Subject: Classroom robots, requirement for tender

Hello,

Our county education service equips about 90 schools for programming lessons. We want a small tracked robot that drives around a classroom floor and avoids obstacles by itself. We will buy 300 a year by open tender. Schools keep them for years, so our own staff must be able to repair them with hand tools. Pupils should be able to see how the robot works.

It is stored in compartments 220 mm long, 165 mm wide and 120 mm high. With its battery it should weigh no more than 1 kg. Pupils will add a camera or a small turret at the front, up to 0.2 kg, and this needs a 5 V supply of up to 1 A.

The robot works indoors, on hard floors and short carpet. It should reach 75 mm/s on the level, turn on the spot, climb a 15° ramp and cross cables 4 mm thick with its tracks still on the floor. It must notice obstacles anywhere in the half circle ahead, without touching them. Somebody will lean a hand on it: the chassis must take 150 N over its middle.

A charge must last two hours of lessons with the add-on supply in full use. Our charging cupboards have 15 V adapters with 5.5 x 2.1 mm barrel plugs, and a robot may stay there for up to a day. Staff must be able to change the battery without taking the robot apart. Our computers connect through nine-pin RS-232 cables. A teacher must be able to cut the drives with one switch, reached from above.

Regards,
Equipment Purchasing, County Education Service

---

## What the floor and the pupils ask

I size the drive for 1.2 kg: the 1 kg limit plus the add-on.

- **Ramp:** 11.8 N x sin 15° = 3.0 N, or 1.5 N a track.
- **Turning on the spot:** with 95 mm of track on the floor, tracks 129 mm apart and a friction of 0.8, each track must pull 0.8 x 11.8 x 95 / 4 / 129 = 1.7 N.
- **Hand:** 150 N plus the robot's weight is about 160 N, or 27 N on each of six road wheels. If only four share it, each takes 40 N.

## Choices that set the layout

| Question | Taken | Also weighed | Why it loses |
|---|---|---|---|
| Chassis | two decks and upright plates of 6 mm acrylic, slotted together | moulded tub | needs a large tool for 300 a year and hides the works |
| Sheet | 6 mm | 3 mm | four times the bending stress: 43 MPa instead of 11 under the hand |
| Road wheels | six, each sprung | fixed axles | a cable under the middle pair would carry the whole robot, which then rocks |
| Drive | two hobby servos that turn endlessly | bare gear motors | need separate motor drivers and mounts |
| Sensing | five fixed sonar pairs | one pair on a turning servo | on the board it would reach 78 + 43 + 13 = 134 mm; the limit is 120 |
| Battery | eight AA NiMH cells | two lithium cells | need a balancing charger; NiMH takes a small constant current |

The decks stand 19.05 mm apart on standard standoffs. The pack, 15 mm high, lies between them, and the board stands another 19.05 mm above. Servos sit at the rear, idlers at the front.

A drilled top plate for the add-on stands 12.7 mm above the board, over the front wheels. The upper deck has only 11 mm free ahead of the front sonar, and anything taller than 13 mm there would block it.

## Drive and tracks

The 16-tooth sprocket moves 16 x 6.6 = 106 mm of track a turn, a pulling radius of 16.8 mm. A servo's steady 0.11 N m gives 6.5 N a track, against 1.7 N needed. Stall, 0.33 N m, gives 20 N. At 50 rpm without load the track runs at 88 mm/s.

Each servo stands on end in a window of its plate, with its ears on the outer face. Two screws at opposite corners, 49.5 mm apart, take the stall torque at 330 / 49.5 = 6.7 N each.

Tracks, sprockets, idlers and road wheels are one bought toy set; 300 robots don't justify moulds. The elastic loop is 429 mm round and is stretched to 442.6 mm, so there is no tensioner.

## Springing in the thickness of the decks

Each road wheel hangs on an acrylic slider that runs through slots in both decks. It travels 2 mm down and 5 mm up. A small steel bracket carries the slider's load to a spring on a fixed nylon post.

Each spring gives 0.16 N/mm and is 15 mm long at ride height. The front ones are 32 mm long free and push with 2.7 N, the middle ones 24.5 mm and 1.5 N, the rear ones 35.5 mm and 3.3 N. With the middle pair raised 4 mm, its two springs push with 2 x 0.16 x 13.5 = 4.3 N. That is less than the robot's 8.5 N, so the middle pair alone can't lift it. The servos' weight at the rear, 0.9 N at 81 mm, less 12 N mm for the top plate at the front, would tip the chassis on equal end springs by (73 - 12) / (4 x 0.16 x 47.5) = 2.0 mm at the end wheels. As the rear springs are 3.5 mm longer than the front ones, only 2.0 - 3.5 / 2 = 0.3 mm is left.

A cable under the middle pair lifts the chassis by another 4 x 2 / 6 = 1.3 mm. The front wheels then hang 1.6 mm down; with equal end springs it would be 3.3 mm, and they would leave the floor. Their springs still push with 2.7 - 0.16 x 1.6 = 2.4 N there, against the 1.8 N with which the stretched track pulls each end wheel up. With middle springs as strong as the end ones, only 2.0 N would be left.

The wheel stands 24 mm outboard of a guide 31 mm long. The slider would lock at a friction of 31 / (2 x 24) = 0.65, so it runs in silicone grease, which doesn't craze acrylic.

## A hand on top

- **Upper deck:** 150 N in the middle of the 81 mm between standoffs, on a strip 47.5 mm wide: 150 x 81 / 4 / (47.5 x 6² / 6) = 11 MPa.
- **Axle:** 40 N at 21 mm from the slider's face, on a 4-40 thread with a 2.07 mm root, gives 965 MPa. Stainless screws would bend. Class 12.9 steel yields at about 1080 MPa.
- **Slider:** 40 x 24 = 960 N mm on the 9.6 x 6 mm left beside the axle hole gives 17 MPa.

## Materials and processes

| Pieces | Material | Process | What it asks of the shape |
|---|---|---|---|
| Decks, nose plates, servo plates, sliders, battery tray, top plate | acrylic | laser cutting; screw holes drilled in a jig | flat outlines; slots follow each lot's measured thickness |
| Angle bracket | steel DC01, zinc plated | laser cutting, one bend | inner radius equal to the 0.8 mm sheet |
| Flanged spacer | PA6 | turning | all diameters reached from one end |
| Springs | stainless steel 304 | coiling | closed ends; three free lengths |
| Battery pad | foam | die cutting | one size for all four |
| Board | FR4 | etching, drilling, soldering | most large parts in through holes, for hand repair |

## Power, sensing and leads

A step-down regulator gives 5 V at 3 A for a moment. Two stalled servos (1.8 A), the logic (0.1 A) and the add-on port (1 A) take 2.9 A. The sonar has its own small regulator, so the servos' surges don't reach it.

The five sonar pairs sit on flats of the board's edge, 45° apart. The slide switch's lever stands 6 mm past the board's left edge. The servo leads rise behind the decks, through a tie, to plugs on the board. The battery's leads meet in a keyed connector under the board, long enough to be drawn out behind it. No lead crosses a moving joint.

## Building and repairing it

1. Screw the standoffs to the lower deck. Fit idlers to the nose plates, and servos and sprockets to the servo plates. Lay a nut in the slot in each plate's upper edge.
2. Stand these four plates in the lower deck's slots. Screw on the upper deck, whose notches square them, and draw each plate up to it with a screw from above.
3. Push each slider up from below, slide its spring, bracket and post in from the side, and fit the guide screw.
4. Fit the road wheels, stretch on the tracks, and add the board and, on three spacers, the top plate.
5. Slide in the battery tray from the front and fit its two screws from below.

To change the battery, part its connector, take out the two screws and push the tray forward by the key between the servos. A servo unscrews from its plate. With the upper deck off, each of the four plates lifts out by itself; glued in, they would have to be replaced together with the lower deck.

## Check against the brief

| Target | Verdict |
|---|---|
| 220 x 165 x 120 mm | met: 197 x 146 x about 106 mm, over the cable tie's tail |
| 1 kg | met by estimate: about 0.87 kg |
| 0.2 kg at the front | met: on the top plate, 40 mm ahead of the robot's middle, it takes 2.0 + 2.6 - 0.3 = 4.3 mm of the front wheels' 5 mm upward travel, and its weight may lie up to 5 mm further ahead, where the rear wheels hang 2.9 + 1.3 - 2.0 - 0.3 = 1.9 mm down over a cable, of 2 mm, which is to be tested; at the idlers it would need 2.0 + 5.2 - 0.3 = 6.9 mm. The plate's top is 97 mm above the floor, so an add-on taller than 120 - 97 = 23 mm must come off for storage |
| 75 mm/s | to be tested: holds while drag stays below about 2.9 N a track |
| 15° ramp, turning on the spot | met on torque; grip to be tested |
| 4 mm cables | to be tested: without the add-on the front wheels hang 0.3 + 1.3 = 1.6 mm down, of 2 mm, and still press on the floor with 2.4 - 1.8 = 0.6 N each; with it the rear wheels hang 2.6 + 1.3 - 2.0 - 0.3 = 1.6 mm down, and the middle pair rises by 2.0 + 4 - 1.3 = 4.7 mm, of 5 mm. A cable under the front pair takes the front wheels to 4.3 + 0.7 = 5.0 mm, and to 5.3 mm if the add-on's weight lies 5 mm further ahead, so their upward travel must grow |
| Obstacles over the half circle | to be tested: five pairs cover it at 45° steps |
| 150 N over the middle | to be tested: decks and sliders hold, as even three times 17 MPa at a hole's edge is 51 of acrylic's 70 MPa, but 965 MPa in the axles leaves little for the nuts' clamping. Their 1/8 in shoulder must run on through the slider, in a wider hole and with a spacer in the outer nut's place, for 40 x 21 / 3.14 = 267 MPa. The hand meets the top plate and the board first; what these bear must be worked out |
| Two hours | to be tested: 1.6 A at 5 V (servos 0.5, logic 0.1, add-on 1) is 8 W; for 2 h from 21 Wh that needs 76 % efficiency. Even at 90 % an ageing pack must still hold 76 / 90 = 84 % of its charge; below that it needs renewing, or larger cells |
| Charging within a day | met on plug and time: a 5.5 x 2.1 mm socket, and about 15 h at 0.2 A, allowing 1.4 times the 2.2 Ah. As the robot may stay there for a day, a timer on the board, started by the adapter, stops the current after 16 h, and a thermostat in the pack opens at 55 °C. Whether a pack that is already full bears those 16 h is to be tested; if not, the charge must end on the pack's warming |
| Battery change, switch | met: two screws and a connector free the tray; one lever, 6 mm clear of the board's edge, cuts both drives |
| RS-232 | met: a nine-pin socket, with a MAX232 level converter on the board, as the controller works at 5 V |
| 5 V, 1 A for the add-on | to be tested: 2.9 A of the regulator's 3 A when both servos stall; if the 5 V sags, it needs a larger one. The port's connector isn't in the model yet |
| Short carpet | to be tested, for drag |
| Repair with hand tools | missed in part: board parts need soldering; a spare board goes on with six screws and three plugs, and the buyer must be asked whether that will do. All acrylic plates are screwed |
| Visible works | met: translucent decks and open sides |
| 300 a year | not shown: no moulds of our own, but the supply of 300 track sets a year must be settled |
| Kept for years | not shown: servo wear and slackening of the stretched tracks are to be tested |

Weak spots that stay open:

- A hand on one end of the robot loads two axles and would bend them. The longer shoulder must cure this: 80 x 21 / 3.14 = 535 MPa. The sliders would then bear up to 2 x 51 = 102 MPa at a hole's edge, over acrylic's 70 MPa, so they must be of a tougher plastic, such as milled polycarbonate.
- Dry sliders may stick. How long the grease lasts must be found out.
- The sonar looks out 77 mm above the floor and may miss low objects. The half-circle test must include these; if any is missed, the cans must tilt down.
- The servo plate has only 1.5 mm of acrylic between the lead's notch and the nearest screw hole. The servo's 6.7 N is only 0.7 MPa there; tightening is to be tested.
- The upper deck has only 1.6 mm of acrylic between each servo plate's notch and its screw hole. If tightening cracks it, the hole must move.

The model that follows doesn't yet have the longer shoulders, the tougher sliders or the front wheels' extra travel. It has no tilted cans either; they wait for the test.

design.py (build123d, millimetres) builds the pieces and their assembly, and ends with product, the parts list, where each made piece names the folder of its shop programs. Its other words: bodies: what moves as one, the first standing still; joins: how the copies of a body hold; joints: a tree, each at 0 in the pose drawn; holds_by: the pair that keeps a setting, or hand, or load; stops: copies that meet at the end of a range; couples: gears, screws, belts and cables; rolls: how it runs on the floor; springs: their two ends; cables: drawn only; order: each copy with the way it comes from, and how far; show: about six seconds of the product at work; along: threaded on before the wire is fixed; in_place: wound, tied or threaded where it sits; yearly: how many are made in a year; spec: the ratings, loads, sizes and flows of such a product; drives: what moves each axis; tools: tool points with their payload. Part 1 of 2:

FILE: design.py
"""A tracked robot of laser-cut acrylic with six sprung road wheels and five sonar pairs. It faces -y."""

import math

from build123d import *


SIDES = (-1, 1)  # the robot's right, then its left
ON_BASE = (Align.CENTER, Align.CENTER, Align.MIN)
UNDER_TOP = (Align.CENTER, Align.CENTER, Align.MAX)

# Unified screws and nuts (ASME B18.6.3, B18.3)
INCH = 25.4
NO4, NO4_PITCH, NO4_HOLE = 2.84, INCH / 40, 3.1  # 4-40 UNC
NO6, NO6_PITCH, NO6_HOLE = 3.5, INCH / 32, 3.8  # 6-32 UNC
NO4_PAN, NO6_PAN, NO4_CAP = (5.5, 2), (6.8, 2.4), (3 / 16 * INCH, 2.8)  # heads: across, high
CAP_KEY = 3 / 32 * INCH
NUT_AF, NUT_H = INCH / 4, 2.4
SHORT_SCREW_L, AXLE_SCREW_L, GUIDE_SCREW_L, DECK_SCREW_L, TOP_SCREW_L = INCH / 2, 9 / 8 * INCH, 1.5 * INCH, 3 / 8 * INCH, INCH
SHOULDER_D, SHOULDER_L = INCH / 8, 11 / 16 * INCH  # the axle screw's smooth journal
STANDOFF_L, STANDOFF_AF = 3 / 4 * INCH, INCH / 4
SPACER_L, SPACER_D, SPACER_BORE = 3 / 16 * INCH, 3 / 16 * INCH, 3.3
TOP_SPACER_L, TOP_SPACER_D = INCH / 2, INCH / 4

# Track: tracks, sprockets, idlers and road wheels are one toy set, bought whole
TRACK_X, TRACK_W, BAND, LINKS = 64.5, 17, 1.2, 67
CLEAT_H, CLEAT_ROOT, CLEAT_TOP, CLEAT_L = 1, 2.8, 2.2, 13.5
PAD_H, PAD_L = 0.5, 3.4  # end connectors, from the cleat to the edge
DIMPLE = (1.6, 0.3, 0.9)  # in each end connector: long, deep, wide
HOOKED_AT, HOOK_H = (12, 22), 0.6  # at these links one length hooks into the next, and the cleat stands higher
OVAL_H, OVAL_L, OVAL_W, OVAL_Z = 0.4, 1.4, 3.6, 4.4  # raised ovals beside each window
WINDOW_L, WINDOW_W = 3.4, 3.2
LUG_H, LUG_L, LUG_W, LUG_GAP = 1.8, 4.6, 1.2, 6.6
NICK_L, NICK_W = 0.8, 1.2  # the notch between two links, at each edge
# The loop is 429 round before it is stretched over the wheels' 442.6, to the sprocket's pitch of 6.6. That is 3 %, or about 3.3 N;
# with all three road wheels at full bump and all play taken up, half of the stretch is left.
FREE_PITCH = 6.4
BITE = 0.4  # the soft band is drawn this far into the treads that it presses on
ROOT = 0.4  # how far cleats, lugs, teeth and ribs reach into what carries them

# Wheels, about the track's middle plane; +z is outboard
DRAFT = 1
WHEEL_W, TREAD_W, WEB = 12, 6, 1.6
ROAD_D, ROAD_RING_D, ROAD_CUP_D = 23.5, 19.5, 16.8
DRUM_D, DRUM_RING_D, DRUM_LIP_D, DRUM_CUP_D = 32.4, 28.4, 26.6, 25.6
HUB_D, BOSS_D, HEAD_BORE = 7.4, 6.4, 4.9
WHEEL_BORE = 3.3  # runs on the 1/8 in shoulder of the axle screw
BOLT_CIRCLE, BOLT_ANGLE, WEB_HOLES, WEB_HOLE = 15, 45, 4, 3.1
SPROCKET_EYE = 6  # clears the horn's screw
TEETH, TOOTH_H, TOOTH_ROOT, TOOTH_TIP, TOOTH_W = 16, 1.9, 2.9, 1.5, 2.6
RIBS, RIB_T, RIB_AT_BOSS, RIB_AT_RIM = 4, 1, 3.8, 2.3
EDGE_R, LEAD_IN = 0.4, 0.3
END_PLAY = 0.15  # at each end of a hub

# Chassis
SHEET = 6  # set to each lot's measured thickness before cutting: the slots follow it
TAB_PLAY, SLIDE_PLAY = 0.25, 0.3
ENTRY = 0.5  # lead-in on tabs and sliders
DECK_W, DECK_R = 107, 6
DECK_REAR, UPPER_FRONT, LOWER_FRONT = 70, -89.5, -77
PLATE_X = 40.5  # middle plane of nose plates, sliders, servo plates and standoffs
PLATE_IN, PLATE_OUT = PLATE_X - SHEET / 2, PLATE_X + SHEET / 2
WHEEL_PITCH = 47.5
WHEEL_Y = (-WHEEL_PITCH, 0, WHEEL_PITCH)
IDLER_Y, DRIVE_Y = -80, 81
RIDE = 12.7  # road wheel axles below the lower deck
ROAD_Z = ROAD_D / 2 - BITE + BAND + CLEAT_H
LOWER_Z = ROAD_Z + RIDE
FLOOR_Z = LOWER_Z + SHEET
UPPER_Z = FLOOR_Z + STANDOFF_L
TOP_Z = UPPER_Z + SHEET
DRIVE_Z = FLOOR_Z + STANDOFF_L / 2
DECK_POSTS = [(s * PLATE_X, e * WHEEL_PITCH / 2) for s in SIDES for e in (-1, 1)]
TAB_L = 12.7
NOSE_REAR, NOSE_R, NOSE_LAND = -54.5, 46, 0.8
NOSE_TAB_Y = -64.5
UPRIGHT_W, UPRIGHT_H, UPRIGHT_R = 35.5, 59, 6
TONGUE_FRONT = 54.5
TONGUE_TAB_Y, TONGUE_TAB_L, TONGUE_BOLT_Y, HEEL_Y = 60.3, 6, 60, 66.6
PLATE_BOLTS = [(s * PLATE_X, y) for y in (NOSE_TAB_Y, TONGUE_BOLT_Y) for s in SIDES]  # they draw nose and servo plates up to the upper deck
NUT_DOWN, BOLT_WAY = 3.5, 7.2  # from a plate's upper edge: down to its nut, and to the end of the screw's way
LEAD_NOTCH = 3.75  # passes the servo's grommet with its lead folded flat on it

# Suspension, drawn at its ride height. Each spring gives 0.16 N/mm. At full droop, as drawn and at full bump a front one pushes with
# 2.4, 2.7 and 3.5 N, a middle one with 1.2, 1.5 and 2.3 N, and a rear one, which also carries the servos, with 3.0, 3.3 and 4.1 N.
# The six carry the chassis, 7.9 N, and the tracks' upward pull on the four end wheels, 1.8 N each.
SLIDER_W, SLIDER_FOOT, SLIDER_PROUD, SLIDER_R = 12.7, 5, 1.5, 3
GUIDE_X = 48.5
DROOP, BUMP = 2, 5
STOP_W, STOP_LAND = 2, 1.5  # the slider's bump stops
BRACKET_T, BRACKET_W, BRACKET_L, BRACKET_H = 0.8, 7, 13, 6
BRACKET_BEND_R, BRACKET_NOSE, BRACKET_TIP_R, BRACKET_HOLE = 0.8, 3.5, 3, 4.7
FLANGE_D, FLANGE_T, SHANK_D, SHANK_BORE, SHANK_L = 6.4, 1.2, 4.4, 3.1, 17.8
SPRING_D, SPRING_WIRE, SPRING_COILS, SPRING_FREE = 5.6, 0.4, 10, (32, 24.5, 35.5)  # free lengths: front, middle, rear
BRACKET_Z = FLOOR_Z + DROOP
SEAT_Z = BRACKET_Z + BRACKET_T
FLANGE_Z = UPPER_Z - FLANGE_T
SPRING_L = FLANGE_Z - SEAT_Z

# Standard-size servo, from the underside of its ears; its long end is -x
SERVO_L, SERVO_W, SERVO_DOWN, SERVO_UP, SERVO_AXIS = 40.6, 19.8, 26.5, 6.3, 10.2
SERVO_MID = SERVO_L / 2 - SERVO_AXIS
SERVO_PLAY = 0.5
EARS_L, EARS_W, EAR_T, EAR_HOLE, EAR_MOUTH, EAR_PITCH = 53.6, 18.5, 2.5, 4.2, 2, (48.5, 10)
CROWN_L, CROWN_W, CROWN_UP, GEAR_CAP_D, GEAR_CAP_UP = 24, 16, 9.4, 12, 8.2
COLLAR_D, COLLAR_UP = 12, 10.9
SERVO_SEAMS = (-3.5, -23)
GROMMET, GROMMET_Z = (1.5, 5, 3.4), -23.5
SPLINE_D, SPLINE_TEETH, SPLINE_DEPTH, SPLINE_UP = 5.8, 24, 0.3, 15.2
HORN_D, HORN_T, HORN_UP, HORN_HUB_D, HORN_HUB_UP = 24, 2, 16.8, 9, 11.4
HORN_SCREW, HORN_SCREW_L = 2.5, 8
HORN_X = PLATE_OUT + HORN_UP
SPROCKET_WEB_Z = HORN_X + NUT_H - TRACK_X

# Axles: the outer nut is run tight against the screw's shoulder, which sets the wheel's end play
AXLE_HEAD_X = PLATE_OUT + NUT_H + SHOULDER_L
HEAD_SEAT_Z = AXLE_HEAD_X - END_PLAY - TRACK_X
BOSS_END_Z = PLATE_OUT + NUT_H + SPACER_L + END_PLAY - TRACK_X

# Battery: eight AA cells (IEC HR6) in a shrink sleeve
CELL_D, CELL_L, SLEEVE, CELLS = 14.5, 50.5, 0.25, (4, 2)
PACK_W, PACK_H, PACK_L = CELLS[0] * CELL_D + 2 * SLEEVE, CELL_D + 2 * SLEEVE, CELLS[1] * CELL_L + 2 * SLEEVE
PACK_Y, PACK_R, PACK_PLAY = 2, 2, 0.5
# A pad at each end of the pack is squeezed by a quarter; two more, over the outer cells, only fill the headroom, so that the pack slides freely.
FOAM, FOAM_R, FOAM_FITTED = (52, 6, 4), 1, 3
BAY_L = PACK_L + 2 * FOAM_FITTED
TRAY_W, TRAY_BAR, TRAY_R, BAY_R = 69, 10, 4, 1
TRAY_FRONT, TRAY_REAR = PACK_Y - BAY_L / 2 - TRAY_BAR, DRIVE_Y - SERVO_W / 2
KEY_W, KEY_L, KEY_TAPER = 2 * (PLATE_OUT - SERVO_DOWN) - 2 * PACK_PLAY, 5, 3  # the tray's key between the servos
TRAY_SCREWS = [(0, PACK_Y + e * (BAY_L + TRAY_BAR) / 2) for e in (-1, 1)]

# Board
BOARD_T, BOARD_W, BOARD_REAR, BOARD_CORNER_R = 1.6, 69, 55.5, 4
BOARD_Z = TOP_Z + STANDOFF_L
PARTS_Z = BOARD_Z + BOARD_T
POST_X, POST_REAR_Y, POST_MIDDLE_Y, POST_FRONT_Y = 30.5, 50.5, -17.2, -58
INNER_POST = (-12.5, -4.5)  # behind the buzzer
BARE_POSTS = [(-POST_X, POST_REAR_Y), (POST_X, POST_REAR_Y), INNER_POST]
TOP_POSTS = [(-POST_X, POST_MIDDLE_Y), (POST_X, POST_MIDDLE_Y), (0, POST_FRONT_Y)]  # their screws hold the top plate too
BOARD_POSTS = BARE_POSTS + TOP_POSTS
TOP_PLATE_Z, TOP_PLATE_REAR, TOP_PLATE_PITCH = PARTS_Z + TOP_SPACER_L, -12, 10
ADD_ON_Y = -40  # the middle of the add-on's holes
SONAR_Y, SONAR_STEP, SONAR_PAIRS, SONAR_SPAN = -34, 45, 5, 15.4
CAN_D, CAN_L, CAN_RIM, CAN_RECESS = 12.7, 9.5, 1.2, 0.9
CAN_CRIMP, CAN_BASE = 0.8, 0.5  # the rim that is rolled over the sunken base
CAN_PIN_D, CAN_PIN_L, CAN_PIN_PITCH = 0.8, 4, 8.5
MESH_T, MESH_HOLE, MESH_PITCH = 0.3, 0.7, 1.15

# Large parts on the board: where the middle of their pins lies, their sizes and their holes
GRID, PIN_D, PIN_TAIL, PIN_HOLE, FINE_HOLE, WIDE_HOLE = INCH / 10, 0.6, 3, 1, 0.8, 1.6
CHIP_AT, CHIP_ROWS, CHIP_PINS = (15.5, -5.5), 6 * GRID, 20  # DIP-40
CHIP, CHIP_UP, CHIP_SOCKET = (13.8, 52, 3.8), 5.6, (17.6, 50.8, 4.4)
CONVERTER_AT, CONVERTER_ROWS, CONVERTER_PINS, CONVERTER = (-8, -36), 3 * GRID, 8, (6.4, 19.3, 3.8)  # DIP-16
CRYSTAL_AT, CRYSTAL, CRYSTAL_PITCH = (20.3, 28.3), (10.6, 3.8, 11.5), 4.88  # HC-49/T
CHOKE_AT, CHOKE = (21, 38.5), (12.5, 12.5, 10)
BUZZER_AT, BUZZER_D, BUZZER_H, BUZZER_PITCH = (-18.3, -13.8), 13.8, 8, 10
CAPS_AT = [(-4, 37.8), (5.2, 37.8), (-13.2, 28.6), (-4, 28.6), (5.2, 28.6)]  # two before the regulator, three after it
CAP_D, CAP_H, CAP_TOP_D, CAP_SLEEVE, CAP_PITCH = 8, 11.5, 6, 0.3, 3.5
LAMPS_AT, LAMP_D, LAMP_H, LAMP_RIM = [(-31.1, -4.6), (-31.1, -9.7)], 3, 5.8, (3.8, 1)  # red, yellow
SERIAL_AT, SERIAL_FIXING, SERIAL_HOLE, SERIAL_PITCH = (-23.4, 14.5), 25, 3.2, (2.84, 2.77)  # DE-9, IEC 60807-3
SERIAL_FACE, SERIAL_FLANGE, SERIAL_D, SERIAL_BLOCK, SERIAL_FOOT = -9.1, (0.8, 30.8, 12.5), (6, 16.3, 7.9), (11.5, 18.2, 10.5), 2
SERIAL_SCREW_L = INCH / 4  # the block keeps each nut from turning
JACK_AT, JACK, JACK_FRONT, JACK_AXIS, JACK_MOUTH, JACK_DEEP = (-20.6, 38), (14.5, 9, 11), 13.7, 6.5, 6.4, 9.5  # 5.5 x 2.1 barrel
JACK_PINS = [(0, 0), (-6, 0), (-3, -4.7)]  # centre, sleeve, break contact
HEADERS_AT, HEADER_PIN, HEADER_OUT, PLUG_H = [(-23, 51.3), (-19.3, 51.3)], 0.64, 6, 14  # right servo, left servo
PLUG_CONTACT = 0.6  # the plug's contacts grip the pins
SWITCH_AT, SWITCH, SWITCH_PITCH, SWITCH_LEVER, SWITCH_TRAVEL = (30.5, 37), (8, 12.7, 6.9), 4.7, (6, 4, 3), 4  # its lever stands out past the left edge
SWITCH_WELL = 2  # how far the lever reaches into the body
SUPPLY_AT, SUPPLY_PITCH = (-21.9, 45), 4.8  # pads for the battery's pigtail
JUNCTION_AT, JUNCTION_TURN, JUNCTION, JUNCTION_NOSE, JUNCTION_PITCH = (-9, 42), 20, (14, 10, 6.4), (8, 8, 4.4), 4.2  # battery plug and socket
TIE_AT, TIE_BUNDLE, TIE_W, TIE_T, TIE_HEAD, TIE_TAIL = (11, 63, 74), 5.2, 2.5, 1, (4.7, 4.6, 3.6), [(-1.3, 20), (7.3, 32)]
SERVO_WIRE, SUPPLY_WIRE = 1.3, 2.6


# ---- Acrylic plates: the decks, the top plate and the battery tray lie as built; the others have the robot's y along x and its z along y

def deck_outline(front):
    """What both decks share: the outline, the sliders' slots and the holes for guide screws and standoffs."""
    with BuildSketch() as deck:
        with Locations((0, (front + DECK_REAR) / 2)):
            RectangleRounded(DECK_W, DECK_REAR - front, DECK_R)
        with Locations(*[(s * PLATE_X, y) for s in SIDES for y in WHEEL_Y]):
            Rectangle(SHEET + SLIDE_PLAY, SLIDER_W + SLIDE_PLAY, mode=Mode.SUBTRACT)
        with Locations(*[(s * GUIDE_X, y) for s in SIDES for y in WHEEL_Y]):
            Circle(NO4_HOLE / 2, mode=Mode.SUBTRACT)
        with Locations(*DECK_POSTS):
            Circle(NO6_HOLE / 2, mode=Mode.SUBTRACT)
    return deck.sketch


def tab_slots(y0, y1):
    """A slot on each side for a tab that runs from y0 to y1."""
    with BuildSketch() as slots:
        with Locations(*[(s * PLATE_X, (y0 + y1) / 2) for s in SIDES]):
            Rectangle(SHEET + TAB_PLAY, y1 - y0 + TAB_PLAY)
    return slots.sketch


def make_upper_deck():
    with BuildPart() as deck:
        with BuildSketch():
            add(deck_outline(UPPER_FRONT))
            add(tab_slots(UPPER_FRONT, UPPER_FRONT + TAB_L), mode=Mode.SUBTRACT)
            add(tab_slots(DRIVE_Y - UPRIGHT_W / 2, DECK_REAR), mode=Mode.SUBTRACT)
            with Locations(*BOARD_POSTS):
                Circle(NO6_HOLE / 2, mode=Mode.SUBTRACT)
            with Locations(*PLATE_BOLTS):
                Circle(NO4_HOLE / 2, mode=Mode.SUBTRACT)
        extrude(amount=SHEET)
    return deck.part


def make_lower_deck():
    with BuildPart() as deck:
        with BuildSketch():
            add(deck_outline(LOWER_FRONT))
            add(tab_slots(NOSE_TAB_Y - TAB_L / 2, NOSE_TAB_Y + TAB_L / 2), mode=Mode.SUBTRACT)
            add(tab_slots(TONGUE_TAB_Y - TONGUE_TAB_L / 2, TONGUE_TAB_Y + TONGUE_TAB_L / 2), mode=Mode.SUBTRACT)
            add(tab_slots(HEEL_Y, DECK_REAR), mode=Mode.SUBTRACT)
            with Locations(*TRAY_SCREWS):
                Circle(NO4_HOLE / 2, mode=Mode.SUBTRACT)
        extrude(amount=SHEET)
    return deck.part


def corners_at(sketch, *points):
    return [sketch.vertices().sort_by_distance(point)[0] for point in points]


def nut_slot(at):
    """In a plate's upper edge: the way for its screw, crossed by the seat of its nut."""
    with BuildSketch() as slot:
        with Locations((at, STANDOFF_L / 2)):
            Rectangle(NO4_HOLE, BOLT_WAY, align=(Align.CENTER, Align.MAX))
        with Locations((at, STANDOFF_L / 2 - NUT_DOWN)):
            Rectangle(NUT_AF + TAB_PLAY, NUT_H + TAB_PLAY, align=(Align.CENTER, Align.MAX))
    return slot.sketch


def make_nose_plate():
    """Origin on the idler's axle. A tab stands in each deck, and a lip hangs before the lower one."""
    gap, face = STANDOFF_L / 2, STANDOFF_L / 2 + SHEET
    front, rear, lip = UPPER_FRONT - IDLER_Y, NOSE_REAR - IDLER_Y, LOWER_FRONT - TAB_PLAY / 2 - IDLER_Y
    tab0, tab1 = NOSE_TAB_Y - TAB_L / 2 - IDLER_Y, NOSE_TAB_Y + TAB_L / 2 - IDLER_Y
    with BuildPart() as plate:
        with BuildSketch() as outline:
            with BuildLine():
                Polyline((front, face), (front + TAB_L, face), (front + TAB_L, gap), (rear, gap), (rear, -gap), (tab1, -gap), (tab1, -face),
                         (tab0, -face), (tab0, -gap), (lip, -gap), (lip, -face), (lip - NOSE_LAND, -face))
                RadiusArc((lip - NOSE_LAND, -face), (front, face), NOSE_R)
            make_face()
            chamfer(corners_at(outline, (front + TAB_L, face), (tab0, -face), (tab1, -face)), ENTRY)
            add(nut_slot(NOSE_TAB_Y - IDLER_Y), mode=Mode.SUBTRACT)
            Circle(NO4_HOLE / 2, mode=Mode.SUBTRACT)
        extrude(amount=SHEET)
    return plate.part


def make_servo_plate():
    """Origin on the servo's shaft. The upright frames the servo; its tongue lies between the decks."""
    gap, front = STANDOFF_L / 2, -UPRIGHT_W / 2
    with BuildPart() as plate:
        with BuildSketch() as frame:
            with Locations((0, SERVO_MID)):
                Rectangle(UPRIGHT_W, UPRIGHT_H)
            with Locations((HEEL_Y - DRIVE_Y, -gap)):
                Rectangle(UPRIGHT_W, UPRIGHT_H, align=Align.MAX, mode=Mode.SUBTRACT)
            corners = frame.vertices().group_by(Axis.Y)
            fillet(corners[-1] + corners[0], UPRIGHT_R)
            with Locations((front, 0)):
                Rectangle(DRIVE_Y + front - TONGUE_FRONT, STANDOFF_L, align=(Align.MAX, Align.CENTER))
            with Locations((TONGUE_TAB_Y - DRIVE_Y, -gap - SHEET / 2)):
                Rectangle(TONGUE_TAB_L, SHEET)
            chamfer(corners_at(frame, *[(TONGUE_TAB_Y - DRIVE_Y + e * TONGUE_TAB_L / 2, -gap - SHEET) for e in (-1, 1)]), ENTRY)
            with Locations((0, SERVO_MID)):
                Rectangle(SERVO_W + SERVO_PLAY, SERVO_L + SERVO_PLAY, mode=Mode.SUBTRACT)  # standard servo window
                with GridLocations(EAR_PITCH[1], EAR_PITCH[0], 2, 2):
                    Circle(NO4_HOLE / 2, mode=Mode.SUBTRACT)
            with Locations((0, -SERVO_AXIS)):
                SlotOverall(2 * LEAD_NOTCH, GROMMET[1] + SERVO_PLAY, rotation=90, mode=Mode.SUBTRACT)
            add(nut_slot(TONGUE_BOLT_Y - DRIVE_Y), mode=Mode.SUBTRACT)
        extrude(amount=SHEET)
    return plate.part


def make_slider():
    """Origin on the road wheel's axle. The window keys the angle bracket; at full bump two shoulders meet the lower deck.
    It runs in silicone grease, at a friction of 0.1: its wheel, 24 outboard of a guide 31 long, then needs 1.12 x the spring's force."""
    stop, reach = RIDE - BUMP, SLIDER_W / 2 + STOP_W
    with BuildPart() as slider:
        with BuildSketch() as bar:
            with Locations((0, -SLIDER_FOOT)):
                Rectangle(SLIDER_W, SLIDER_FOOT + TOP_Z + SLIDER_PROUD - ROAD_Z, align=(Align.CENTER, Align.MIN))
            fillet(bar.vertices().group_by(Axis.Y)[0], SLIDER_R)
            chamfer(bar.vertices().group_by(Axis.Y)[-1], ENTRY)
            Polygon((SLIDER_W / 2, stop - STOP_LAND - STOP_W), (reach, stop - STOP_LAND), (reach, stop), (-reach, stop), (-reach, stop - STOP_LAND),
                    (-SLIDER_W / 2, stop - STOP_LAND - STOP_W), align=None)
            Circle(NO4_HOLE / 2, mode=Mode.SUBTRACT)
            with Locations((0, BRACKET_Z - ROAD_Z)):
                Rectangle(BRACKET_W + SLIDE_PLAY, BRACKET_H + SLIDE_PLAY, align=(Align.CENTER, Align.MIN), mode=Mode.SUBTRACT)
        extrude(amount=SHEET)
    return slider.part


def make_battery_tray():
    """A frame round the pack. It slides in on the lower deck until it meets the servos, whose cases centre its key;
    with its two screws out, a finger on the key pushes it out at the front."""
    with BuildPart() as tray:
        with BuildSketch() as frame:
            with Locations((0, (TRAY_FRONT + TRAY_REAR) / 2)):
                RectangleRounded(TRAY_W, TRAY_REAR - TRAY_FRONT, TRAY_R)
            with Locations((0, TRAY_REAR + KEY_L / 2)):
                Rectangle(KEY_W, KEY_L)
            chamfer(frame.vertices().group_by(Axis.Y)[-1], KEY_TAPER)
            with Locations((0, PACK_Y)):
                RectangleRounded(PACK_W + 2 * PACK_PLAY, BAY_L, BAY_R, mode=Mode.SUBTRACT)
        extrude(amount=SHEET)
        with Locations(*TRAY_SCREWS):
            Hole(NO4 / 2)  # tapped 4-40
    return tray.part


def make_top_plate():
    """It follows the board's nose, behind the sonar's faces; a camera or turret is screwed to it just behind the front axles."""
    with BuildPart() as plate:
        with BuildSketch() as outline:
            add(board_outline())
            with Locations((0, TOP_PLATE_REAR)):
                Rectangle(2 * BOARD_W, 2 * BOARD_W, align=(Align.CENTER, Align.MIN), mode=Mode.SUBTRACT)
            fillet(outline.vertices().group_by(Axis.Y)[-1], BOARD_CORNER_R)
            with Locations(*TOP_POSTS):
                Circle(NO6_HOLE / 2, mode=Mode.SUBTRACT)
            with Locations((0, ADD_ON_Y)):
                with GridLocations(TOP_PLATE_PITCH, TOP_PLATE_PITCH, 4, 2):
                    Circle(NO4_HOLE / 2, mode=Mode.SUBTRACT)
        extrude(amount=SHEET)
    return plate.part


# ---- Suspension

def make_angle_bracket():
    """Origin under the eye that slides on the flanged spacer; the short leg stands at -x. At full droop it lies on the lower deck."""
    back = BRACKET_NOSE - BRACKET_L
    with BuildPart() as bracket:
        with BuildSketch(Plane.XZ) as section:
            Polygon((back, 0), (BRACKET_NOSE, 0), (BRACKET_NOSE, BRACKET_T), (back + BRACKET_T, BRACKET_T), (back + BRACKET_T, BRACKET_H), (back, BRACKET_H), align=None)
            fillet(section.vertices().sort_by_distance((back + BRACKET_T, BRACKET_T))[0], BRACKET_BEND_R)
            fillet(section.vertices().sort_by_distance((back, 0))[0], BRACKET_BEND_R + BRACKET_T)
        extrude(amount=BRACKET_W / 2, both=True)
        fillet(bracket.edges().filter_by(Axis.Z).group_by(Axis.X)[-1], BRACKET_TIP_R)
        Hole(BRACKET_HOLE / 2)
    return bracket.part


def make_flanged_spacer():
    """It fills the gap between the decks, so the guide screw clamps solid. Its shank guides bracket and spring; its flange, on top, seats the spring."""
    with BuildPart() as spacer:
        Cylinder(FLANGE_D / 2, FLANGE_T, align=ON_BASE)
        Cylinder(SHANK_D / 2, FLANGE_T + SHANK_L, align=ON_BASE)
        chamfer(spacer.edges().sort_by(Axis.Z)[-1], LEAD_IN)
        Hole(SHANK_BORE / 2)
    return spacer.part


def make_spring():
    with BuildPart() as spring:
        Cylinder(SPRING_D / 2, SPRING_L, align=ON_BASE)
        Hole(SPRING_D / 2 - SPRING_WIRE)
    return spring.part


# ---- Wheels of the bought set

def taper(depth):
    return abs(depth) * math.tan(math.radians(DRAFT))


def rim_section(tread_d, ring_d, lip_d, cup_d, web_z, eye_d):
    """Half section of a rim and its web: the tread runs between the track's lugs, and a ring stands to each side."""
    half, tread, ring = WHEEL_W / 2, TREAD_W / 2, ring_d / 2
    outer = [(ring - taper(half - tread), half), (ring, tread), (tread_d / 2 - taper(tread), tread)]
    with BuildSketch() as section:
        Polygon((eye_d / 2, web_z), (cup_d / 2, web_z), (lip_d / 2, -half), *[(r, -z) for r, z in outer], (tread_d / 2, 0), *outer[::-1],
                (lip_d / 2, half), (cup_d / 2, web_z + WEB), (eye_d / 2, web_z + WEB), align=None)
        fillet([v for v in section.vertices() if any(math.dist((v.X, abs(v.Y)), p) < 1e-3 for p in outer) or abs(v.X - cup_d / 2) < 1e-3], EDGE_R)
    return section.sketch


def wheel_section(tread_d, ring_d, lip_d, cup_d):
    """Half section of a free wheel: the long boss runs on the axle screw's shoulder, and the pocket on its head, under the tread."""
    half, bore, pocket = WHEEL_W / 2, WHEEL_BORE / 2, HEAD_BORE / 2
    root = HUB_D / 2 + taper(half)
    with BuildSketch() as section:
        add(rim_section(tread_d, ring_d, lip_d, cup_d, -WEB / 2, HUB_D))
        Polygon((bore + LEAD_IN, BOSS_END_Z), (BOSS_D / 2, BOSS_END_Z), (BOSS_D / 2 + taper(-half - BOSS_END_Z), -half), (root, -WEB / 2),
                (root, WEB / 2), (HUB_D / 2, half), (pocket + taper(half - HEAD_SEAT_Z), half), (pocket, HEAD_SEAT_Z),
                (bore, HEAD_SEAT_Z), (bore, BOSS_END_Z + LEAD_IN), align=None)
        fillet([v for v in section.vertices() if abs(v.X - root) < 1e-3], EDGE_R)
    return section.sketch


def make_road_wheel():
    with BuildPart() as wheel:
        with BuildSketch(Plane.XZ):
            add(wheel_section(ROAD_D, ROAD_RING_D, ROAD_CUP_D + 2 * taper(WHEEL_W / 2), ROAD_CUP_D))
        revolve(axis=Axis.Z)
    return wheel.part


def make_idler():
    with BuildPart() as idler:
        with BuildSketch(Plane.XZ):
            add(wheel_section(DRUM_D, DRUM_RING_D, DRUM_LIP_D, DRUM_CUP_D))
        revolve(axis=Axis.Z)
        with PolarLocations(BOLT_CIRCLE / 2, WEB_HOLES):
            Hole(WEB_HOLE / 2)
        for k in range(RIBS):  # inboard ribs from the boss to the rim, between the holes
            with BuildSketch(Plane.XZ.rotated((0, 0, (k + 0.5) * 360 / RIBS))):
                Polygon((BOSS_D / 2 - ROOT, 0), (BOSS_D / 2 - ROOT, -RIB_AT_BOSS), (DRUM_LIP_D / 2, -RIB_AT_RIM), (DRUM_LIP_D / 2, 0), align=None)
            extrude(amount=RIB_T / 2, both=True)
    return idler.part


def make_sprocket():
    root = DRUM_D / 2
    with BuildPart() as sprocket:
        with BuildSketch(Plane.XZ):
            add(rim_section(DRUM_D, DRUM_RING_D, DRUM_LIP_D, DRUM_LIP_D - 2 * taper(WHEEL_W), SPROCKET_WEB_Z, SPROCKET_EYE))
        revolve(axis=Axis.Z)
        with BuildSketch():
            with PolarLocations(root, TEETH):
                Polygon((-ROOT, -TOOTH_ROOT / 2), (0, -TOOTH_ROOT / 2), (TOOTH_H, -TOOTH_TIP / 2), (TOOTH_H, TOOTH_TIP / 2), (0, TOOTH_ROOT / 2), (-ROOT, TOOTH_ROOT / 2), align=None)
        extrude(amount=TOOTH_W / 2, both=True)
        with PolarLocations(BOLT_CIRCLE / 2, WEB_HOLES):
            Hole(WEB_HOLE / 2)
    return sprocket.part


# ---- Track of the bought set, as it lies stretched: the robot's y along x and its z along y

def track_line(out):
    """The loop round the wheels at out from their treads, as arcs and straights; it starts on top of the sprocket."""
    wheels = [(Vector(DRIVE_Y, DRIVE_Z), DRUM_D / 2), (Vector(IDLER_Y, DRIVE_Z), DRUM_D / 2), (Vector(WHEEL_Y[0], ROAD_Z), ROAD_D / 2), (Vector(WHEEL_Y[-1], ROAD_Z), ROAD_D / 2)]
    runs = list(zip(wheels, wheels[1:] + wheels[:1]))
    normals = [math.degrees(math.atan2((b - a).Y, (b - a).X) - math.acos((ra - rb) / (b - a).length)) for (a, ra), (b, rb) in runs]
    with BuildLine() as loop:
        for ((a, ra), (b, rb)), normal, leaving in zip(runs, normals, normals[1:] + normals[:1]):
            way = Vector(1, 0).rotate(Axis.Z, normal)
            Line(a + way * (ra + out), b + way * (rb + out))
            CenterArc(b, rb + out, normal, (leaving - normal) % 360)
    return Wire(loop.edges())


def link_places(phase):
    """A place for each link on the band's middle line: x along the track, y inward. Phase 0 is a window, 0.5 a cleat."""
    middle = BAND / 2 - BITE
    line = track_line(middle)
    first = line.param_at_point((DRIVE_Y, DRIVE_Z + DRUM_D / 2 + middle, 0))
    spots = [(first + (k + phase) / LINKS) % 1 for k in range(LINKS)]
    return [Location(Plane(line @ t, x_dir=line % t, z_dir=(0, 0, 1))) for t in spots]


def track_cleat(high):
    """The bar across a link with its two end connectors."""
    foot, face = ROOT - BAND / 2, -BAND / 2
    with BuildPart() as cleat:
        with BuildSketch():
            Polygon((-CLEAT_ROOT / 2, foot), (-CLEAT_TOP / 2, face - high), (CLEAT_TOP / 2, face - high), (CLEAT_ROOT / 2, foot), align=None)
        extrude(amount=CLEAT_L / 2, both=True)
        with Locations(*[(0, foot, s * (TRACK_W + CLEAT_L) / 4) for s in SIDES]):
            Box(PAD_L, ROOT + PAD_H, (TRACK_W - CLEAT_L) / 2, align=(Align.CENTER, Align.MAX, Align.CENTER))
            with Locations((0, -ROOT - PAD_H)):
                Box(*DIMPLE, align=(Align.CENTER, Align.MIN, Align.CENTER), mode=Mode.SUBTRACT)
    return cleat.part


def make_track():
    """Flat lengths, hooked into one loop."""
    windows, cleats = link_places(0), link_places(0.5)
    with BuildPart() as ovals:
        with BuildSketch(Plane.XZ.offset(BAND / 2 - ROOT)):
            with GridLocations(0, 2 * OVAL_Z, 1, 2):
                Ellipse(OVAL_L / 2, OVAL_W / 2)
        extrude(amount=ROOT + OVAL_H)
    cleat, hook = track_cleat(CLEAT_H), track_cleat(CLEAT_H + HOOK_H)
    with BuildPart() as track:
        with BuildSketch():
            add(Face(track_line(BAND - BITE)))
            add(Face(track_line(-BITE)), mode=Mode.SUBTRACT)
        extrude(amount=TRACK_W / 2, both=True)
        with Locations(*[place for k, place in enumerate(cleats) if k not in HOOKED_AT]):
            add(cleat)
        with Locations(*[cleats[k] for k in HOOKED_AT]):
            add(hook)
        with Locations(*windows):
            Box(WINDOW_L, 2 * BAND, WINDOW_W, mode=Mode.SUBTRACT)
            with Locations((0, 0, -TRACK_W / 2), (0, 0, TRACK_W / 2)):
                Box(NICK_L, 2 * BAND, 2 * NICK_W, mode=Mode.SUBTRACT)
            with Locations(*[(0, BAND / 2 - ROOT, s * (LUG_GAP + LUG_W) / 2) for s in SIDES]):
                Box(LUG_L, ROOT + LUG_H, LUG_W, align=(Align.CENTER, Align.MIN, Align.CENTER))
            add(ovals.part)
    return track.part


# ---- Board and battery

def sonar_places():
    """Sender, then receiver of each pair, on the board's edge: x along the edge, z looking out, y up."""
    places = []
    for k in range(SONAR_PAIRS):
        look = Vector(-1, 0, 0).rotate(Axis.Z, k * SONAR_STEP)
        edge = Plane(Vector(0, SONAR_Y) + look * BOARD_W / 2, x_dir=Vector(0, 0, 1).cross(look), z_dir=look)
        places.append([Location(edge) * Pos(e * SONAR_SPAN / 2, 0, 0) for e in (-1, 1)])
    return places


def board_outline():
    """Square at the rear; half an octagon at the front, with a flat for each sonar pair."""
    corner = BOARD_W / 2 / math.cos(math.radians(SONAR_STEP / 2))
    nose = [Vector(0, SONAR_Y) + Vector(-corner, 0).rotate(Axis.Z, (k + 0.5) * SONAR_STEP) for k in range(SONAR_PAIRS - 1)]
    with BuildSketch() as outline:
        Polygon((BOARD_W / 2, BOARD_REAR), (-BOARD_W / 2, BOARD_REAR), *nose, align=None)
        fillet(outline.vertices().filter_by_position(Axis.Y, -2 * BOARD_W, 0), BOARD_CORNER_R)
    return outline.sketch


def grid(dx, dy, nx, ny):
    return [((i - (nx - 1) / 2) * dx, (j - (ny - 1) / 2) * dy) for i in range(nx) for j in range(ny)]


CHIP_LEGS, CRYSTAL_PINS, BUZZER_PINS = grid(CHIP_ROWS, GRID, 2, CHIP_PINS), grid(CRYSTAL_PITCH, 0, 2, 1), grid(BUZZER_PITCH, 0, 2, 1)
HEADER_PINS, SWITCH_PINS, SUPPLY_PINS, SERIAL_BOLTS = grid(0, GRID, 1, 3), grid(0, SWITCH_PITCH, 1, 3), grid(SUPPLY_PITCH, 0, 2, 1), grid(0, SERIAL_FIXING, 1, 2)
CAP_PINS, LAMP_PINS = grid(0, CAP_PITCH, 1, 2), grid(0, GRID, 1, 2)
CONVERTER_LEGS = grid(CONVERTER_ROWS, GRID, 2, CONVERTER_PINS)
SERIAL_PINS = [(e * SERIAL_PITCH[0] / 2, y) for e, count in ((1, 5), (-1, 4)) for _, y in grid(0, SERIAL_PITCH[1], 1, count)]


def make_board():
    with BuildPart() as board:
        extrude(board_outline(), amount=BOARD_T)
        with Locations(*BOARD_POSTS):
            Hole(NO6_HOLE / 2)
        for at, pins, d in [(CHIP_AT, CHIP_LEGS, FINE_HOLE), (CONVERTER_AT, CONVERTER_LEGS, FINE_HOLE), (CRYSTAL_AT, CRYSTAL_PINS, FINE_HOLE), (BUZZER_AT, BUZZER_PINS, PIN_HOLE), (SERIAL_AT, SERIAL_PINS, PIN_HOLE),
                            (SERIAL_AT, SERIAL_BOLTS, SERIAL_HOLE), (JACK_AT, JACK_PINS, WIDE_HOLE), (SWITCH_AT, SWITCH_PINS, WIDE_HOLE), (SUPPLY_AT, SUPPLY_PINS, WIDE_HOLE),
                            *[(at, HEADER_PINS, PIN_HOLE) for at in HEADERS_AT], *[(at, CAP_PINS, FINE_HOLE) for at in CAPS_AT], *[(at, LAMP_PINS, FINE_HOLE) for at in LAMPS_AT]]:
            with Locations(at), Locations(*pins):
                Hole(d / 2)
    return board.part


def make_battery_pad():
    with BuildPart() as pad:
        with BuildSketch():
            RectangleRounded(*FOAM[:2], FOAM_R)
        extrude(amount=FOAM[2])
    return pad.part


# ---- Bought parts

def make_battery():
    with BuildPart() as pack:
        with BuildSketch(Plane.XZ):
            with Locations((0, PACK_H / 2)):
                Rectangle((CELLS[0] - 1) * CELL_D, PACK_H - 3)
                with GridLocations(CELL_D, 0, CELLS[0], 1):
                    Circle(PACK_H / 2)
        extrude(amount=PACK_L / 2, both=True)
        with BuildSketch(Plane.YZ):  # the sleeve shrinks round the ends
            with Locations((0, PACK_H / 2)):
                RectangleRounded(PACK_L, PACK_H + 2 * SLEEVE, PACK_R)
        extrude(amount=PACK_W, both=True, mode=Mode.INTERSECT)
    return pack.part


def make_sonar_can():
    """It looks along z from the board's edge; the two pins lie flat on the lands of the top side."""
    with BuildPart() as can:
        Cylinder(CAN_D / 2, CAN_L, align=ON_BASE)
        fillet(can.edges().filter_by(GeomType.CIRCLE), 0.6)
        with Locations((0, 0, CAN_L)):
            Hole(CAN_D / 2 - CAN_RIM, CAN_RECESS)
        Cylinder(CAN_D / 2 - CAN_CRIMP, CAN_BASE, align=ON_BASE, mode=Mode.SUBTRACT)
        with Locations((0, (BOARD_T + CAN_PIN_D) / 2, CAN_BASE)), GridLocations(CAN_PIN_PITCH, 0, 2, 1):
            Cylinder(CAN_PIN_D / 2, CAN_BASE + CAN_PIN_L, align=UNDER_TOP)
    return can.part


def make_sonar_mesh():
    radius = CAN_D / 2 - CAN_RIM
    holes = [p for p in HexLocations(MESH_PITCH / 2, 11, 11).local_locations if p.position.length < radius - MESH_HOLE]
    with BuildPart() as mesh:
        with BuildSketch(Plane.XY.offset(CAN_L - CAN_RECESS)):
            Circle(radius)
            with Locations(*holes):
                RegularPolygon(MESH_HOLE / 2, 6, mode=Mode.SUBTRACT)
        extrude(amount=MESH_T)
    return mesh.part


def make_controller():
    """The chip's body on its socket; the notch marks pin 1."""
    with BuildPart() as chip:
        Box(*CHIP_SOCKET, align=ON_BASE)
        with Locations(*CHIP_LEGS):
            Box(0.4, 0.6, CHIP_SOCKET[2], align=ON_BASE, mode=Mode.SUBTRACT)
        Box(CHIP[0] - 2, CHIP_SOCKET[1] - 2, CHIP_UP, align=ON_BASE)
        with Locations((0, 0, CHIP_UP)):
            Box(*CHIP, align=ON_BASE)
        chamfer(chip.edges().group_by(Axis.Z)[-1], 0.3)
        with Locations((0, -CHIP[1] / 2, CHIP_UP + CHIP[2])):
            Cylinder(1.6, 1.6, mode=Mode.SUBTRACT)
            with Locations((0, CHIP[1] / 6), (0, 5 * CHIP[1] / 6)):
                Cylinder(1.7, 0.3, mode=Mode.SUBTRACT)  # ejector marks
    return chip.part


def make_controller_legs():
    shoulder = CHIP_UP + CHIP[2] / 2
    with BuildPart() as legs:
        with Locations((0, 0, CHIP_SOCKET[2])):
            with Locations(*CHIP_LEGS):
                Box(0.4, 0.6, CHIP_SOCKET[2] + PIN_TAIL, align=UNDER_TOP)
                Box(0.4, 1.4, shoulder - CHIP_SOCKET[2], align=ON_BASE)
        with Locations((0, 0, shoulder)), GridLocations((CHIP_ROWS + CHIP[0]) / 2, GRID, 2, CHIP_PINS):
            Box((CHIP_ROWS - CHIP[0]) / 2, 1.4, 0.4, align=UNDER_TOP)
    return legs.part


def make_level_converter():
    """The chip between the controller and the serial socket; the notch marks pin 1."""
    middle = CONVERTER[2] / 2
    with BuildPart() as chip:
        Box(*CONVERTER, align=ON_BASE)
        chamfer(chip.edges().group_by(Axis.Z)[-1], 0.3)
        with Locations((0, -CONVERTER[1] / 2, CONVERTER[2])):
            Cylinder(1, 1, mode=Mode.SUBTRACT)
        with Locations((0, 0, middle)):
            with GridLocations(0, GRID, 1, CONVERTER_PINS):
                Box(CONVERTER_ROWS + 0.4, 1.4, 0.4)
            with Locations(*CONVERTER_LEGS):
                Box(0.4, 0.6, middle + PIN_TAIL, align=UNDER_TOP)
    return chip.part


def make_crystal():
    with BuildPart() as crystal:
        with BuildSketch():
            SlotOverall(*CRYSTAL[:2])
        extrude(amount=CRYSTAL[2])
        fillet(crystal.edges().group_by(Axis.Z)[-1], 0.6)
        with BuildSketch():
            SlotOverall(CRYSTAL[0] + 0.8, CRYSTAL[1] + 0.8)
        extrude(amount=0.7)
        with Locations(*CRYSTAL_PINS):
            Cylinder(PIN_D / 2, PIN_TAIL, align=UNDER_TOP)
    return crystal.part


def make_choke():
    with BuildPart() as choke:
        Box(*CHOKE, align=ON_BASE)
        chamfer(choke.edges().filter_by(Axis.Z), 1.5)
        fillet(choke.edges().group_by(Axis.Z)[-1], 0.4)
    return choke.part


def make_buzzer():
    with BuildPart() as buzzer:
        Cylinder(BUZZER_D / 2, BUZZER_H, align=ON_BASE)
        fillet(buzzer.edges().sort_by(Axis.Z)[-1], 0.4)
        with Locations((0, 0, BUZZER_H)):
            Hole(0.9, 2)
        with Locations(*BUZZER_PINS):
            Cylinder(PIN_D / 2, PIN_TAIL, align=UNDER_TOP)
    return buzzer.part


def make_capacitor():
    """The sleeved can, with the bead that holds its seal."""
    with BuildPart() as capacitor:
        Cylinder(CAP_D / 2, CAP_H, align=ON_BASE)
        fillet(capacitor.edges().filter_by(GeomType.CIRCLE), 0.6)
        with Locations((0, 0, 2)):
            Torus(CAP_D / 2 + 0.3, 0.7, mode=Mode.SUBTRACT)
        with Locations((0, 0, CAP_H)):
            Hole(CAP_TOP_D / 2, 2 * CAP_SLEEVE)
        with Locations(*CAP_PINS):
            Cylinder(PIN_D / 2, PIN_TAIL, align=UNDER_TOP)
    return capacitor.part


def make_capacitor_top():
    """The bare end of the can, scored as a vent."""
    with BuildPart() as top:
        with Locations((0, 0, CAP_H - CAP_SLEEVE / 2)):
            Cylinder(CAP_TOP_D / 2, 1.5 * CAP_SLEEVE, align=UNDER_TOP)
            with PolarLocations(0, 2, angular_range=180):
                Box(CAP_TOP_D - 1, 0.25, 0.2, mode=Mode.SUBTRACT)
    return top.part


def make_lamp():
    with BuildPart() as lamp:
        Cylinder(LAMP_D / 2, LAMP_H - LAMP_D / 2, align=ON_BASE)
        Cylinder(LAMP_RIM[0] / 2, LAMP_RIM[1], align=ON_BASE)
        with Locations((0, 0, LAMP_H - LAMP_D / 2)):
            Sphere(LAMP_D / 2)
        with Locations(*LAMP_PINS):
            Box(0.5, 0.5, PIN_TAIL, align=UNDER_TOP)
    return lamp.part


def serial_face():
    return Plane((SERIAL_FACE, 0, SERIAL_FLANGE[2] / 2), x_dir=(0, -1, 0), z_dir=(-1, 0, 0))


def serial_d(wall):
    """The D of a size E shell, wide side up."""
    with BuildSketch() as d:
        Trapezoid(SERIAL_D[1] + 0.8 - 2 * wall, SERIAL_D[2] - 2 * wall, 80, rotation=180)
        fillet(d.vertices(), 2.4 - wall)
    return d.sketch


def make_serial_body():
    back, (thick, wide, high) = SERIAL_FACE + SERIAL_FLANGE[0], SERIAL_FLANGE
    from_back = (Align.MIN, Align.CENTER, Align.MIN)
    with BuildPart() as body:
        with Locations((back, 0, 0)):
            Box(SERIAL_FOOT, wide, high, align=from_back)
            Box(SERIAL_BLOCK[0], wide, SERIAL_FOOT, align=from_back)
            Box(*SERIAL_BLOCK, align=from_back)
        with Locations(*SERIAL_BOLTS):
            Hole(SERIAL_HOLE / 2)
        with BuildSketch(serial_face()):
            with GridLocations(SERIAL_FIXING, 0, 2, 1):
                Circle(NO4_HOLE / 2)
        extrude(amount=-thick - SERIAL_FOOT, mode=Mode.SUBTRACT)
        with BuildSketch(serial_face().offset(-thick)):
            add(serial_d(0.5))
        extrude(amount=thick + SERIAL_D[0])
        with BuildSketch(serial_face()):
            with Locations(*[(y, x) for x, y in SERIAL_PINS]):
                Circle(0.7)
        extrude(amount=SERIAL_D[0], mode=Mode.SUBTRACT)
    return body.part


def make_serial_shell():
    """The steel shell, with the nine contacts' tails."""
    with BuildPart() as shell:
        with BuildSketch(serial_face()):
            RectangleRounded(*SERIAL_FLANGE[1:], 1)
            add(serial_d(0.5), mode=Mode.SUBTRACT)
            with GridLocations(SERIAL_FIXING, 0, 2, 1):
                Circle(NO4_HOLE / 2, mode=Mode.SUBTRACT)
        extrude(amount=-SERIAL_FLANGE[0])
        with BuildSketch(serial_face()):
            add(serial_d(0))
            add(serial_d(0.5), mode=Mode.SUBTRACT)
        extrude(amount=SERIAL_D[0])
        with Locations(*SERIAL_PINS):
            Cylinder(PIN_D / 2, PIN_TAIL, align=UNDER_TOP)
    return shell.part


def make_jack_body():
    """It opens toward -x."""
    long, wide, high = JACK
    mouth = Plane.YZ.offset(-JACK_FRONT)
    with BuildPart() as body:
        with BuildSketch(mouth):
            with Locations((0, high / 2)):
                RectangleRounded(wide, high, 0.5)
        extrude(amount=3.5)
        with BuildSketch(mouth):
            Rectangle(wide, JACK_AXIS, align=(Align.CENTER, Align.MIN))
            with Locations((0, JACK_AXIS)):
                Circle(high - JACK_AXIS - 0.4)
        extrude(amount=long)
        with BuildSketch(mouth):
            with Locations((0, JACK_AXIS)):
                Circle(JACK_MOUTH / 2)
        extrude(amount=JACK_DEEP, mode=Mode.SUBTRACT)
    return body.part


def make_jack_contacts():
    with BuildPart() as contacts:
        with BuildSketch(Plane.YZ.offset(JACK_DEEP - JACK_FRONT)):
            with Locations((0, JACK_AXIS)):
                Circle(1)
        extrude(amount=1 - JACK_DEEP)
        fillet(contacts.edges().sort_by(Axis.X)[0], 0.6)
        with Locations(*JACK_PINS):
            Cylinder(PIN_D, PIN_TAIL, align=UNDER_TOP)
    return contacts.part


def make_header_bar():
    with BuildPart() as bar:
        Box(GRID, 3 * GRID, GRID, align=ON_BASE)
        with Locations(*HEADER_PINS):
            Box(HEADER_PIN, HEADER_PIN, GRID, align=ON_BASE, mode=Mode.SUBTRACT)
    return bar.part


def make_header_pin():
    with BuildPart() as pin:
        with Locations((0, 0, -PIN_TAIL)):
            Box(HEADER_PIN, HEADER_PIN, PIN_TAIL + GRID + HEADER_OUT, align=ON_BASE)
    return pin.part


def make_servo_plug():
    """Three poles at 2.54; two bevelled edges mark the way round."""
    with BuildPart() as plug:
        Box(GRID, 3 * GRID + 0.2, PLUG_H, align=ON_BASE)
        chamfer(plug.edges().filter_by(Axis.Z).group_by(Axis.X)[-1], 0.4)
        with Locations(*HEADER_PINS):
            Box(PLUG_CONTACT, PLUG_CONTACT, HEADER_OUT + 0.5, align=ON_BASE, mode=Mode.SUBTRACT)
            with Locations((0, 0, PLUG_H)):
                Box(1.7, 1.7, 3, align=UNDER_TOP, mode=Mode.SUBTRACT)
            with Locations((-GRID / 2, 0, 4)):
                Box(0.8, 1.5, 3, mode=Mode.SUBTRACT)  # windows for the contacts' barbs
    return plug.part


def make_switch_body():
    """An angled switch: its lever comes out at +x and slides along y."""
    with BuildPart() as body:
        Box(*SWITCH, align=ON_BASE)
        with Locations(((SWITCH[0] - SWITCH_WELL) / 2, 0, SWITCH[2] / 2)):
            Box(SWITCH_WELL, SWITCH_LEVER[1] + SWITCH_TRAVEL, SWITCH_LEVER[2] + 0.2, mode=Mode.SUBTRACT)
        with Locations(*SWITCH_PINS):
            Cylinder(PIN_D, PIN_TAIL, align=UNDER_TOP)
    return body.part


def make_switch_lever():
    with BuildPart() as lever:
        with Locations((SWITCH[0] / 2 - SWITCH_WELL, SWITCH_TRAVEL / 2, SWITCH[2] / 2)):
            Box(SWITCH_WELL + SWITCH_LEVER[0], *SWITCH_LEVER[1:], align=(Align.MIN, Align.CENTER, Align.CENTER))
        fillet(lever.edges().group_by(Axis.X)[-1], 0.4)
    return lever.part


def junction_half(way):
    """A two-pole housing that runs from the joint face along x, with the wires' entries at its far end."""
    long, wide, high = JUNCTION
    with BuildPart() as half:
        with Locations((way * long / 2, 0, 0)):
            Box(long, wide, high)
        with Locations((way * long, 0, 0)), GridLocations(0, JUNCTION_PITCH, 1, 2):
            Box(6, 3.2, 3.2, mode=Mode.SUBTRACT)
    return half.part


def junction_nose():
    """The plug's nose; one bevelled edge keys it."""
    with BuildPart() as nose:
        Box(*JUNCTION_NOSE, align=(Align.MAX, Align.CENTER, Align.CENTER))
        chamfer(nose.edges().filter_by(Axis.X).group_by(Axis.Z)[-1].sort_by(Axis.Y)[-1], 1.2)
    return nose.part


def make_battery_socket():
    with BuildPart() as socket:
        add(junction_half(-1))
        add(junction_nose(), mode=Mode.SUBTRACT)
    return socket.part


def make_battery_plug():
    with BuildPart() as plug:
        add(junction_half(1))
        add(junction_nose())
    return plug.part


def make_cable_tie():
    """The bundle runs along x; the tail is left on."""
    r = TIE_BUNDLE / 2
    head = (-r - TIE_T / 2, r + TIE_HEAD[2] / 2)
    with BuildPart() as tie:
        with BuildSketch(Plane.YZ):
            with BuildLine():
                ThreePointArc(head, *TIE_TAIL)
            trace(line_width=TIE_T)
            Circle(r + TIE_T)
            Circle(r, mode=Mode.SUBTRACT)
        extrude(amount=TIE_W / 2, both=True)
        with Locations((0, *head)):
            Box(*TIE_HEAD)
    return tie.part


def make_servo_case():
    mid = (-SERVO_MID, 0)
    with BuildPart() as case:
        with BuildSketch(Plane.XY.offset(-SERVO_DOWN)):
            with Locations(mid):
                RectangleRounded(SERVO_L, SERVO_W, 1)
        extrude(amount=SERVO_DOWN + SERVO_UP)
        fillet(case.edges().group_by(Axis.Z)[0] + case.edges().group_by(Axis.Z)[-1], 0.8)
        for z in SERVO_SEAMS:  # between top, middle and bottom
            with BuildSketch(Plane.XY.offset(z)):
                with Locations(mid):
                    Rectangle(SERVO_L + 1, SERVO_W + 1)
                    RectangleRounded(SERVO_L - 0.4, SERVO_W - 0.4, 0.8, mode=Mode.SUBTRACT)
            extrude(amount=0.3, mode=Mode.SUBTRACT)
        with BuildSketch():  # ears, with open holes
            with Locations(mid):
                RectangleRounded(EARS_L, EARS_W, 1.5)
                with GridLocations(*EAR_PITCH, 2, 2):
                    Circle(EAR_HOLE / 2, mode=Mode.SUBTRACT)
                with GridLocations(EARS_L, EAR_PITCH[1], 2, 2):
                    Rectangle(EAR_HOLE, EAR_MOUTH, mode=Mode.SUBTRACT)
        extrude(amount=EAR_T)
        with BuildSketch(Plane.XZ):  # a rib on each ear
            with Locations((-SERVO_MID, EAR_T)):
                Polygon((-EARS_L / 2, 0), (EARS_L / 2, 0), (SERVO_L / 2, 2), (-SERVO_L / 2, 2), align=None)
        extrude(amount=0.7, both=True)
        with BuildSketch(Plane.XY.offset(SERVO_UP)) as crown:  # raised cover over the gears
            Circle(CROWN_W / 2)
            Rectangle(CROWN_L, CROWN_W, align=(Align.MAX, Align.CENTER))
            fillet(crown.vertices().group_by(Axis.X)[0], 1)
        extrude(amount=CROWN_UP - SERVO_UP)
        with Locations((-(CROWN_L + COLLAR_D / 2 + 2) / 2, 0, CROWN_UP)):
            Box(CROWN_L - COLLAR_D / 2 - 5, CROWN_W - 2.5, 0.6, mode=Mode.SUBTRACT)  # recess for the label
        with Locations((3 - CROWN_L, 0, 0)):
            Cylinder(GEAR_CAP_D / 2, GEAR_CAP_UP, align=ON_BASE)
        Cylinder(COLLAR_D / 2, COLLAR_UP, align=ON_BASE)
        with Locations((0, 0, COLLAR_UP)):
            Hole(SPLINE_D / 2 + 0.05, COLLAR_UP - EAR_T)
        with Locations((SERVO_AXIS, 0, GROMMET_Z)):
            Box(*GROMMET, align=(Align.MIN, Align.CENTER, Align.CENTER))
        with Locations((-SERVO_MID, 0, -SERVO_DOWN)):
            with GridLocations(SERVO_L - 6, SERVO_W - 6, 2, 2):
                Cylinder(1.7, 2, mode=Mode.SUBTRACT)  # over the four case screws
    return case.part


def spline_section(play):
    """24-tooth servo spline."""
    with BuildSketch() as spline:
        Polygon(*[Vector(SPLINE_D / 2 + play - SPLINE_DEPTH * (k % 2), 0).rotate(Axis.Z, k * 180 / SPLINE_TEETH) for k in range(2 * SPLINE_TEETH)], align=None)
    return spline.sketch


def make_servo_output():
    with BuildPart() as output:
        with Locations((0, 0, EAR_T)):
            Cylinder(SPLINE_D / 2, HORN_HUB_UP - 0.2 - EAR_T, align=ON_BASE)
        with BuildSketch(Plane.XY.offset(COLLAR_UP)):
            add(spline_section(0))
        extrude(amount=SPLINE_UP - COLLAR_UP)
        with Locations((0, 0, SPLINE_UP)):
            Hole(HORN_SCREW / 2, HORN_SCREW_L)
    return output.part

def make_servo_horn():
    with BuildPart() as horn:
        with Locations((0, 0, HORN_UP)):
            Cylinder(HORN_D / 2, HORN_T, align=UNDER_TOP)
            Cylinder(HORN_HUB_D / 2, HORN_UP - HORN_HUB_UP, align=UNDER_TOP)
        with BuildSketch(Plane.XY.offset(HORN_HUB_UP)):
            add(spline_section(0.03))
        extrude(amount=SPLINE_UP - HORN_HUB_UP, mode=Mode.SUBTRACT)
        with Locations((0, 0, HORN_UP)):
            Hole(HORN_SCREW / 2 + 0.15)
            with PolarLocations(BOLT_CIRCLE / 2, 2):
                Hole(NO4_HOLE / 2)
    return horn.part


def make_pan_screw(d, length, head):
    across, high = head
    with BuildPart() as screw:
        Cylinder(across / 2, high, align=ON_BASE)
        fillet(screw.edges().sort_by(Axis.Z)[-1], 0.6 * high)
        Cylinder(d / 2, length, align=UNDER_TOP)
        chamfer(screw.edges().sort_by(Axis.Z)[0], 0.35)
        for plane in (Plane.XZ, Plane.YZ):  # cross recess
            with BuildSketch(plane):
                Polygon((-0.1 * across, 0.2 * high), (0.1 * across, 0.2 * high), (0.28 * across, high), (-0.28 * across, high), align=None)
            extrude(amount=0.06 * across, both=True, mode=Mode.SUBTRACT)
    return screw.part


def make_axle_screw():
    across, high = NO4_CAP
    with BuildPart() as screw:
        Cylinder(across / 2, high, align=ON_BASE)
        Cylinder(SHOULDER_D / 2, SHOULDER_L, align=UNDER_TOP)
        Cylinder(NO4 / 2, AXLE_SCREW_L, align=UNDER_TOP)
        chamfer(screw.edges().sort_by(Axis.Z)[0], 0.35)
        with BuildSketch(Plane.XY.offset(high)):
            RegularPolygon(CAP_KEY / 2, 6, major_radius=False)
        extrude(amount=-0.55 * high, mode=Mode.SUBTRACT)
    return screw.part


def make_hexagon(across, length, thread):
    """A nut, or a standoff that is tapped right through."""
    with BuildPart() as hexagon:
        Cylinder(0.59 * across, length, align=ON_BASE)
        chamfer(hexagon.edges().filter_by(GeomType.CIRCLE), 0.05 * across, 0.1 * across, reference=hexagon.faces().filter_by(GeomType.CYLINDER)[0])
        with BuildSketch():
            RegularPolygon(across / 2, 6, major_radius=False, rotation=30)
        extrude(amount=length, mode=Mode.INTERSECT)
        Hole(thread / 2)
    return hexagon.part


def make_axle_spacer():
    with BuildPart() as spacer:
        Cylinder(SPACER_D / 2, SPACER_L, align=ON_BASE)
        Hole(SPACER_BORE / 2)
    return spacer.part


def make_top_spacer():
    with BuildPart() as spacer:
        Cylinder(TOP_SPACER_D / 2, TOP_SPACER_L, align=ON_BASE)
        Hole(NO6_HOLE / 2)
    return spacer.part


# ---- Places

def outboard(side, x, y, z):
    """At x from the middle on that side, with its own z pointing outboard and its own x down."""
    return Location(Plane((side * x, y, z), x_dir=(0, 0, -1), z_dir=(side, 0, 0)))
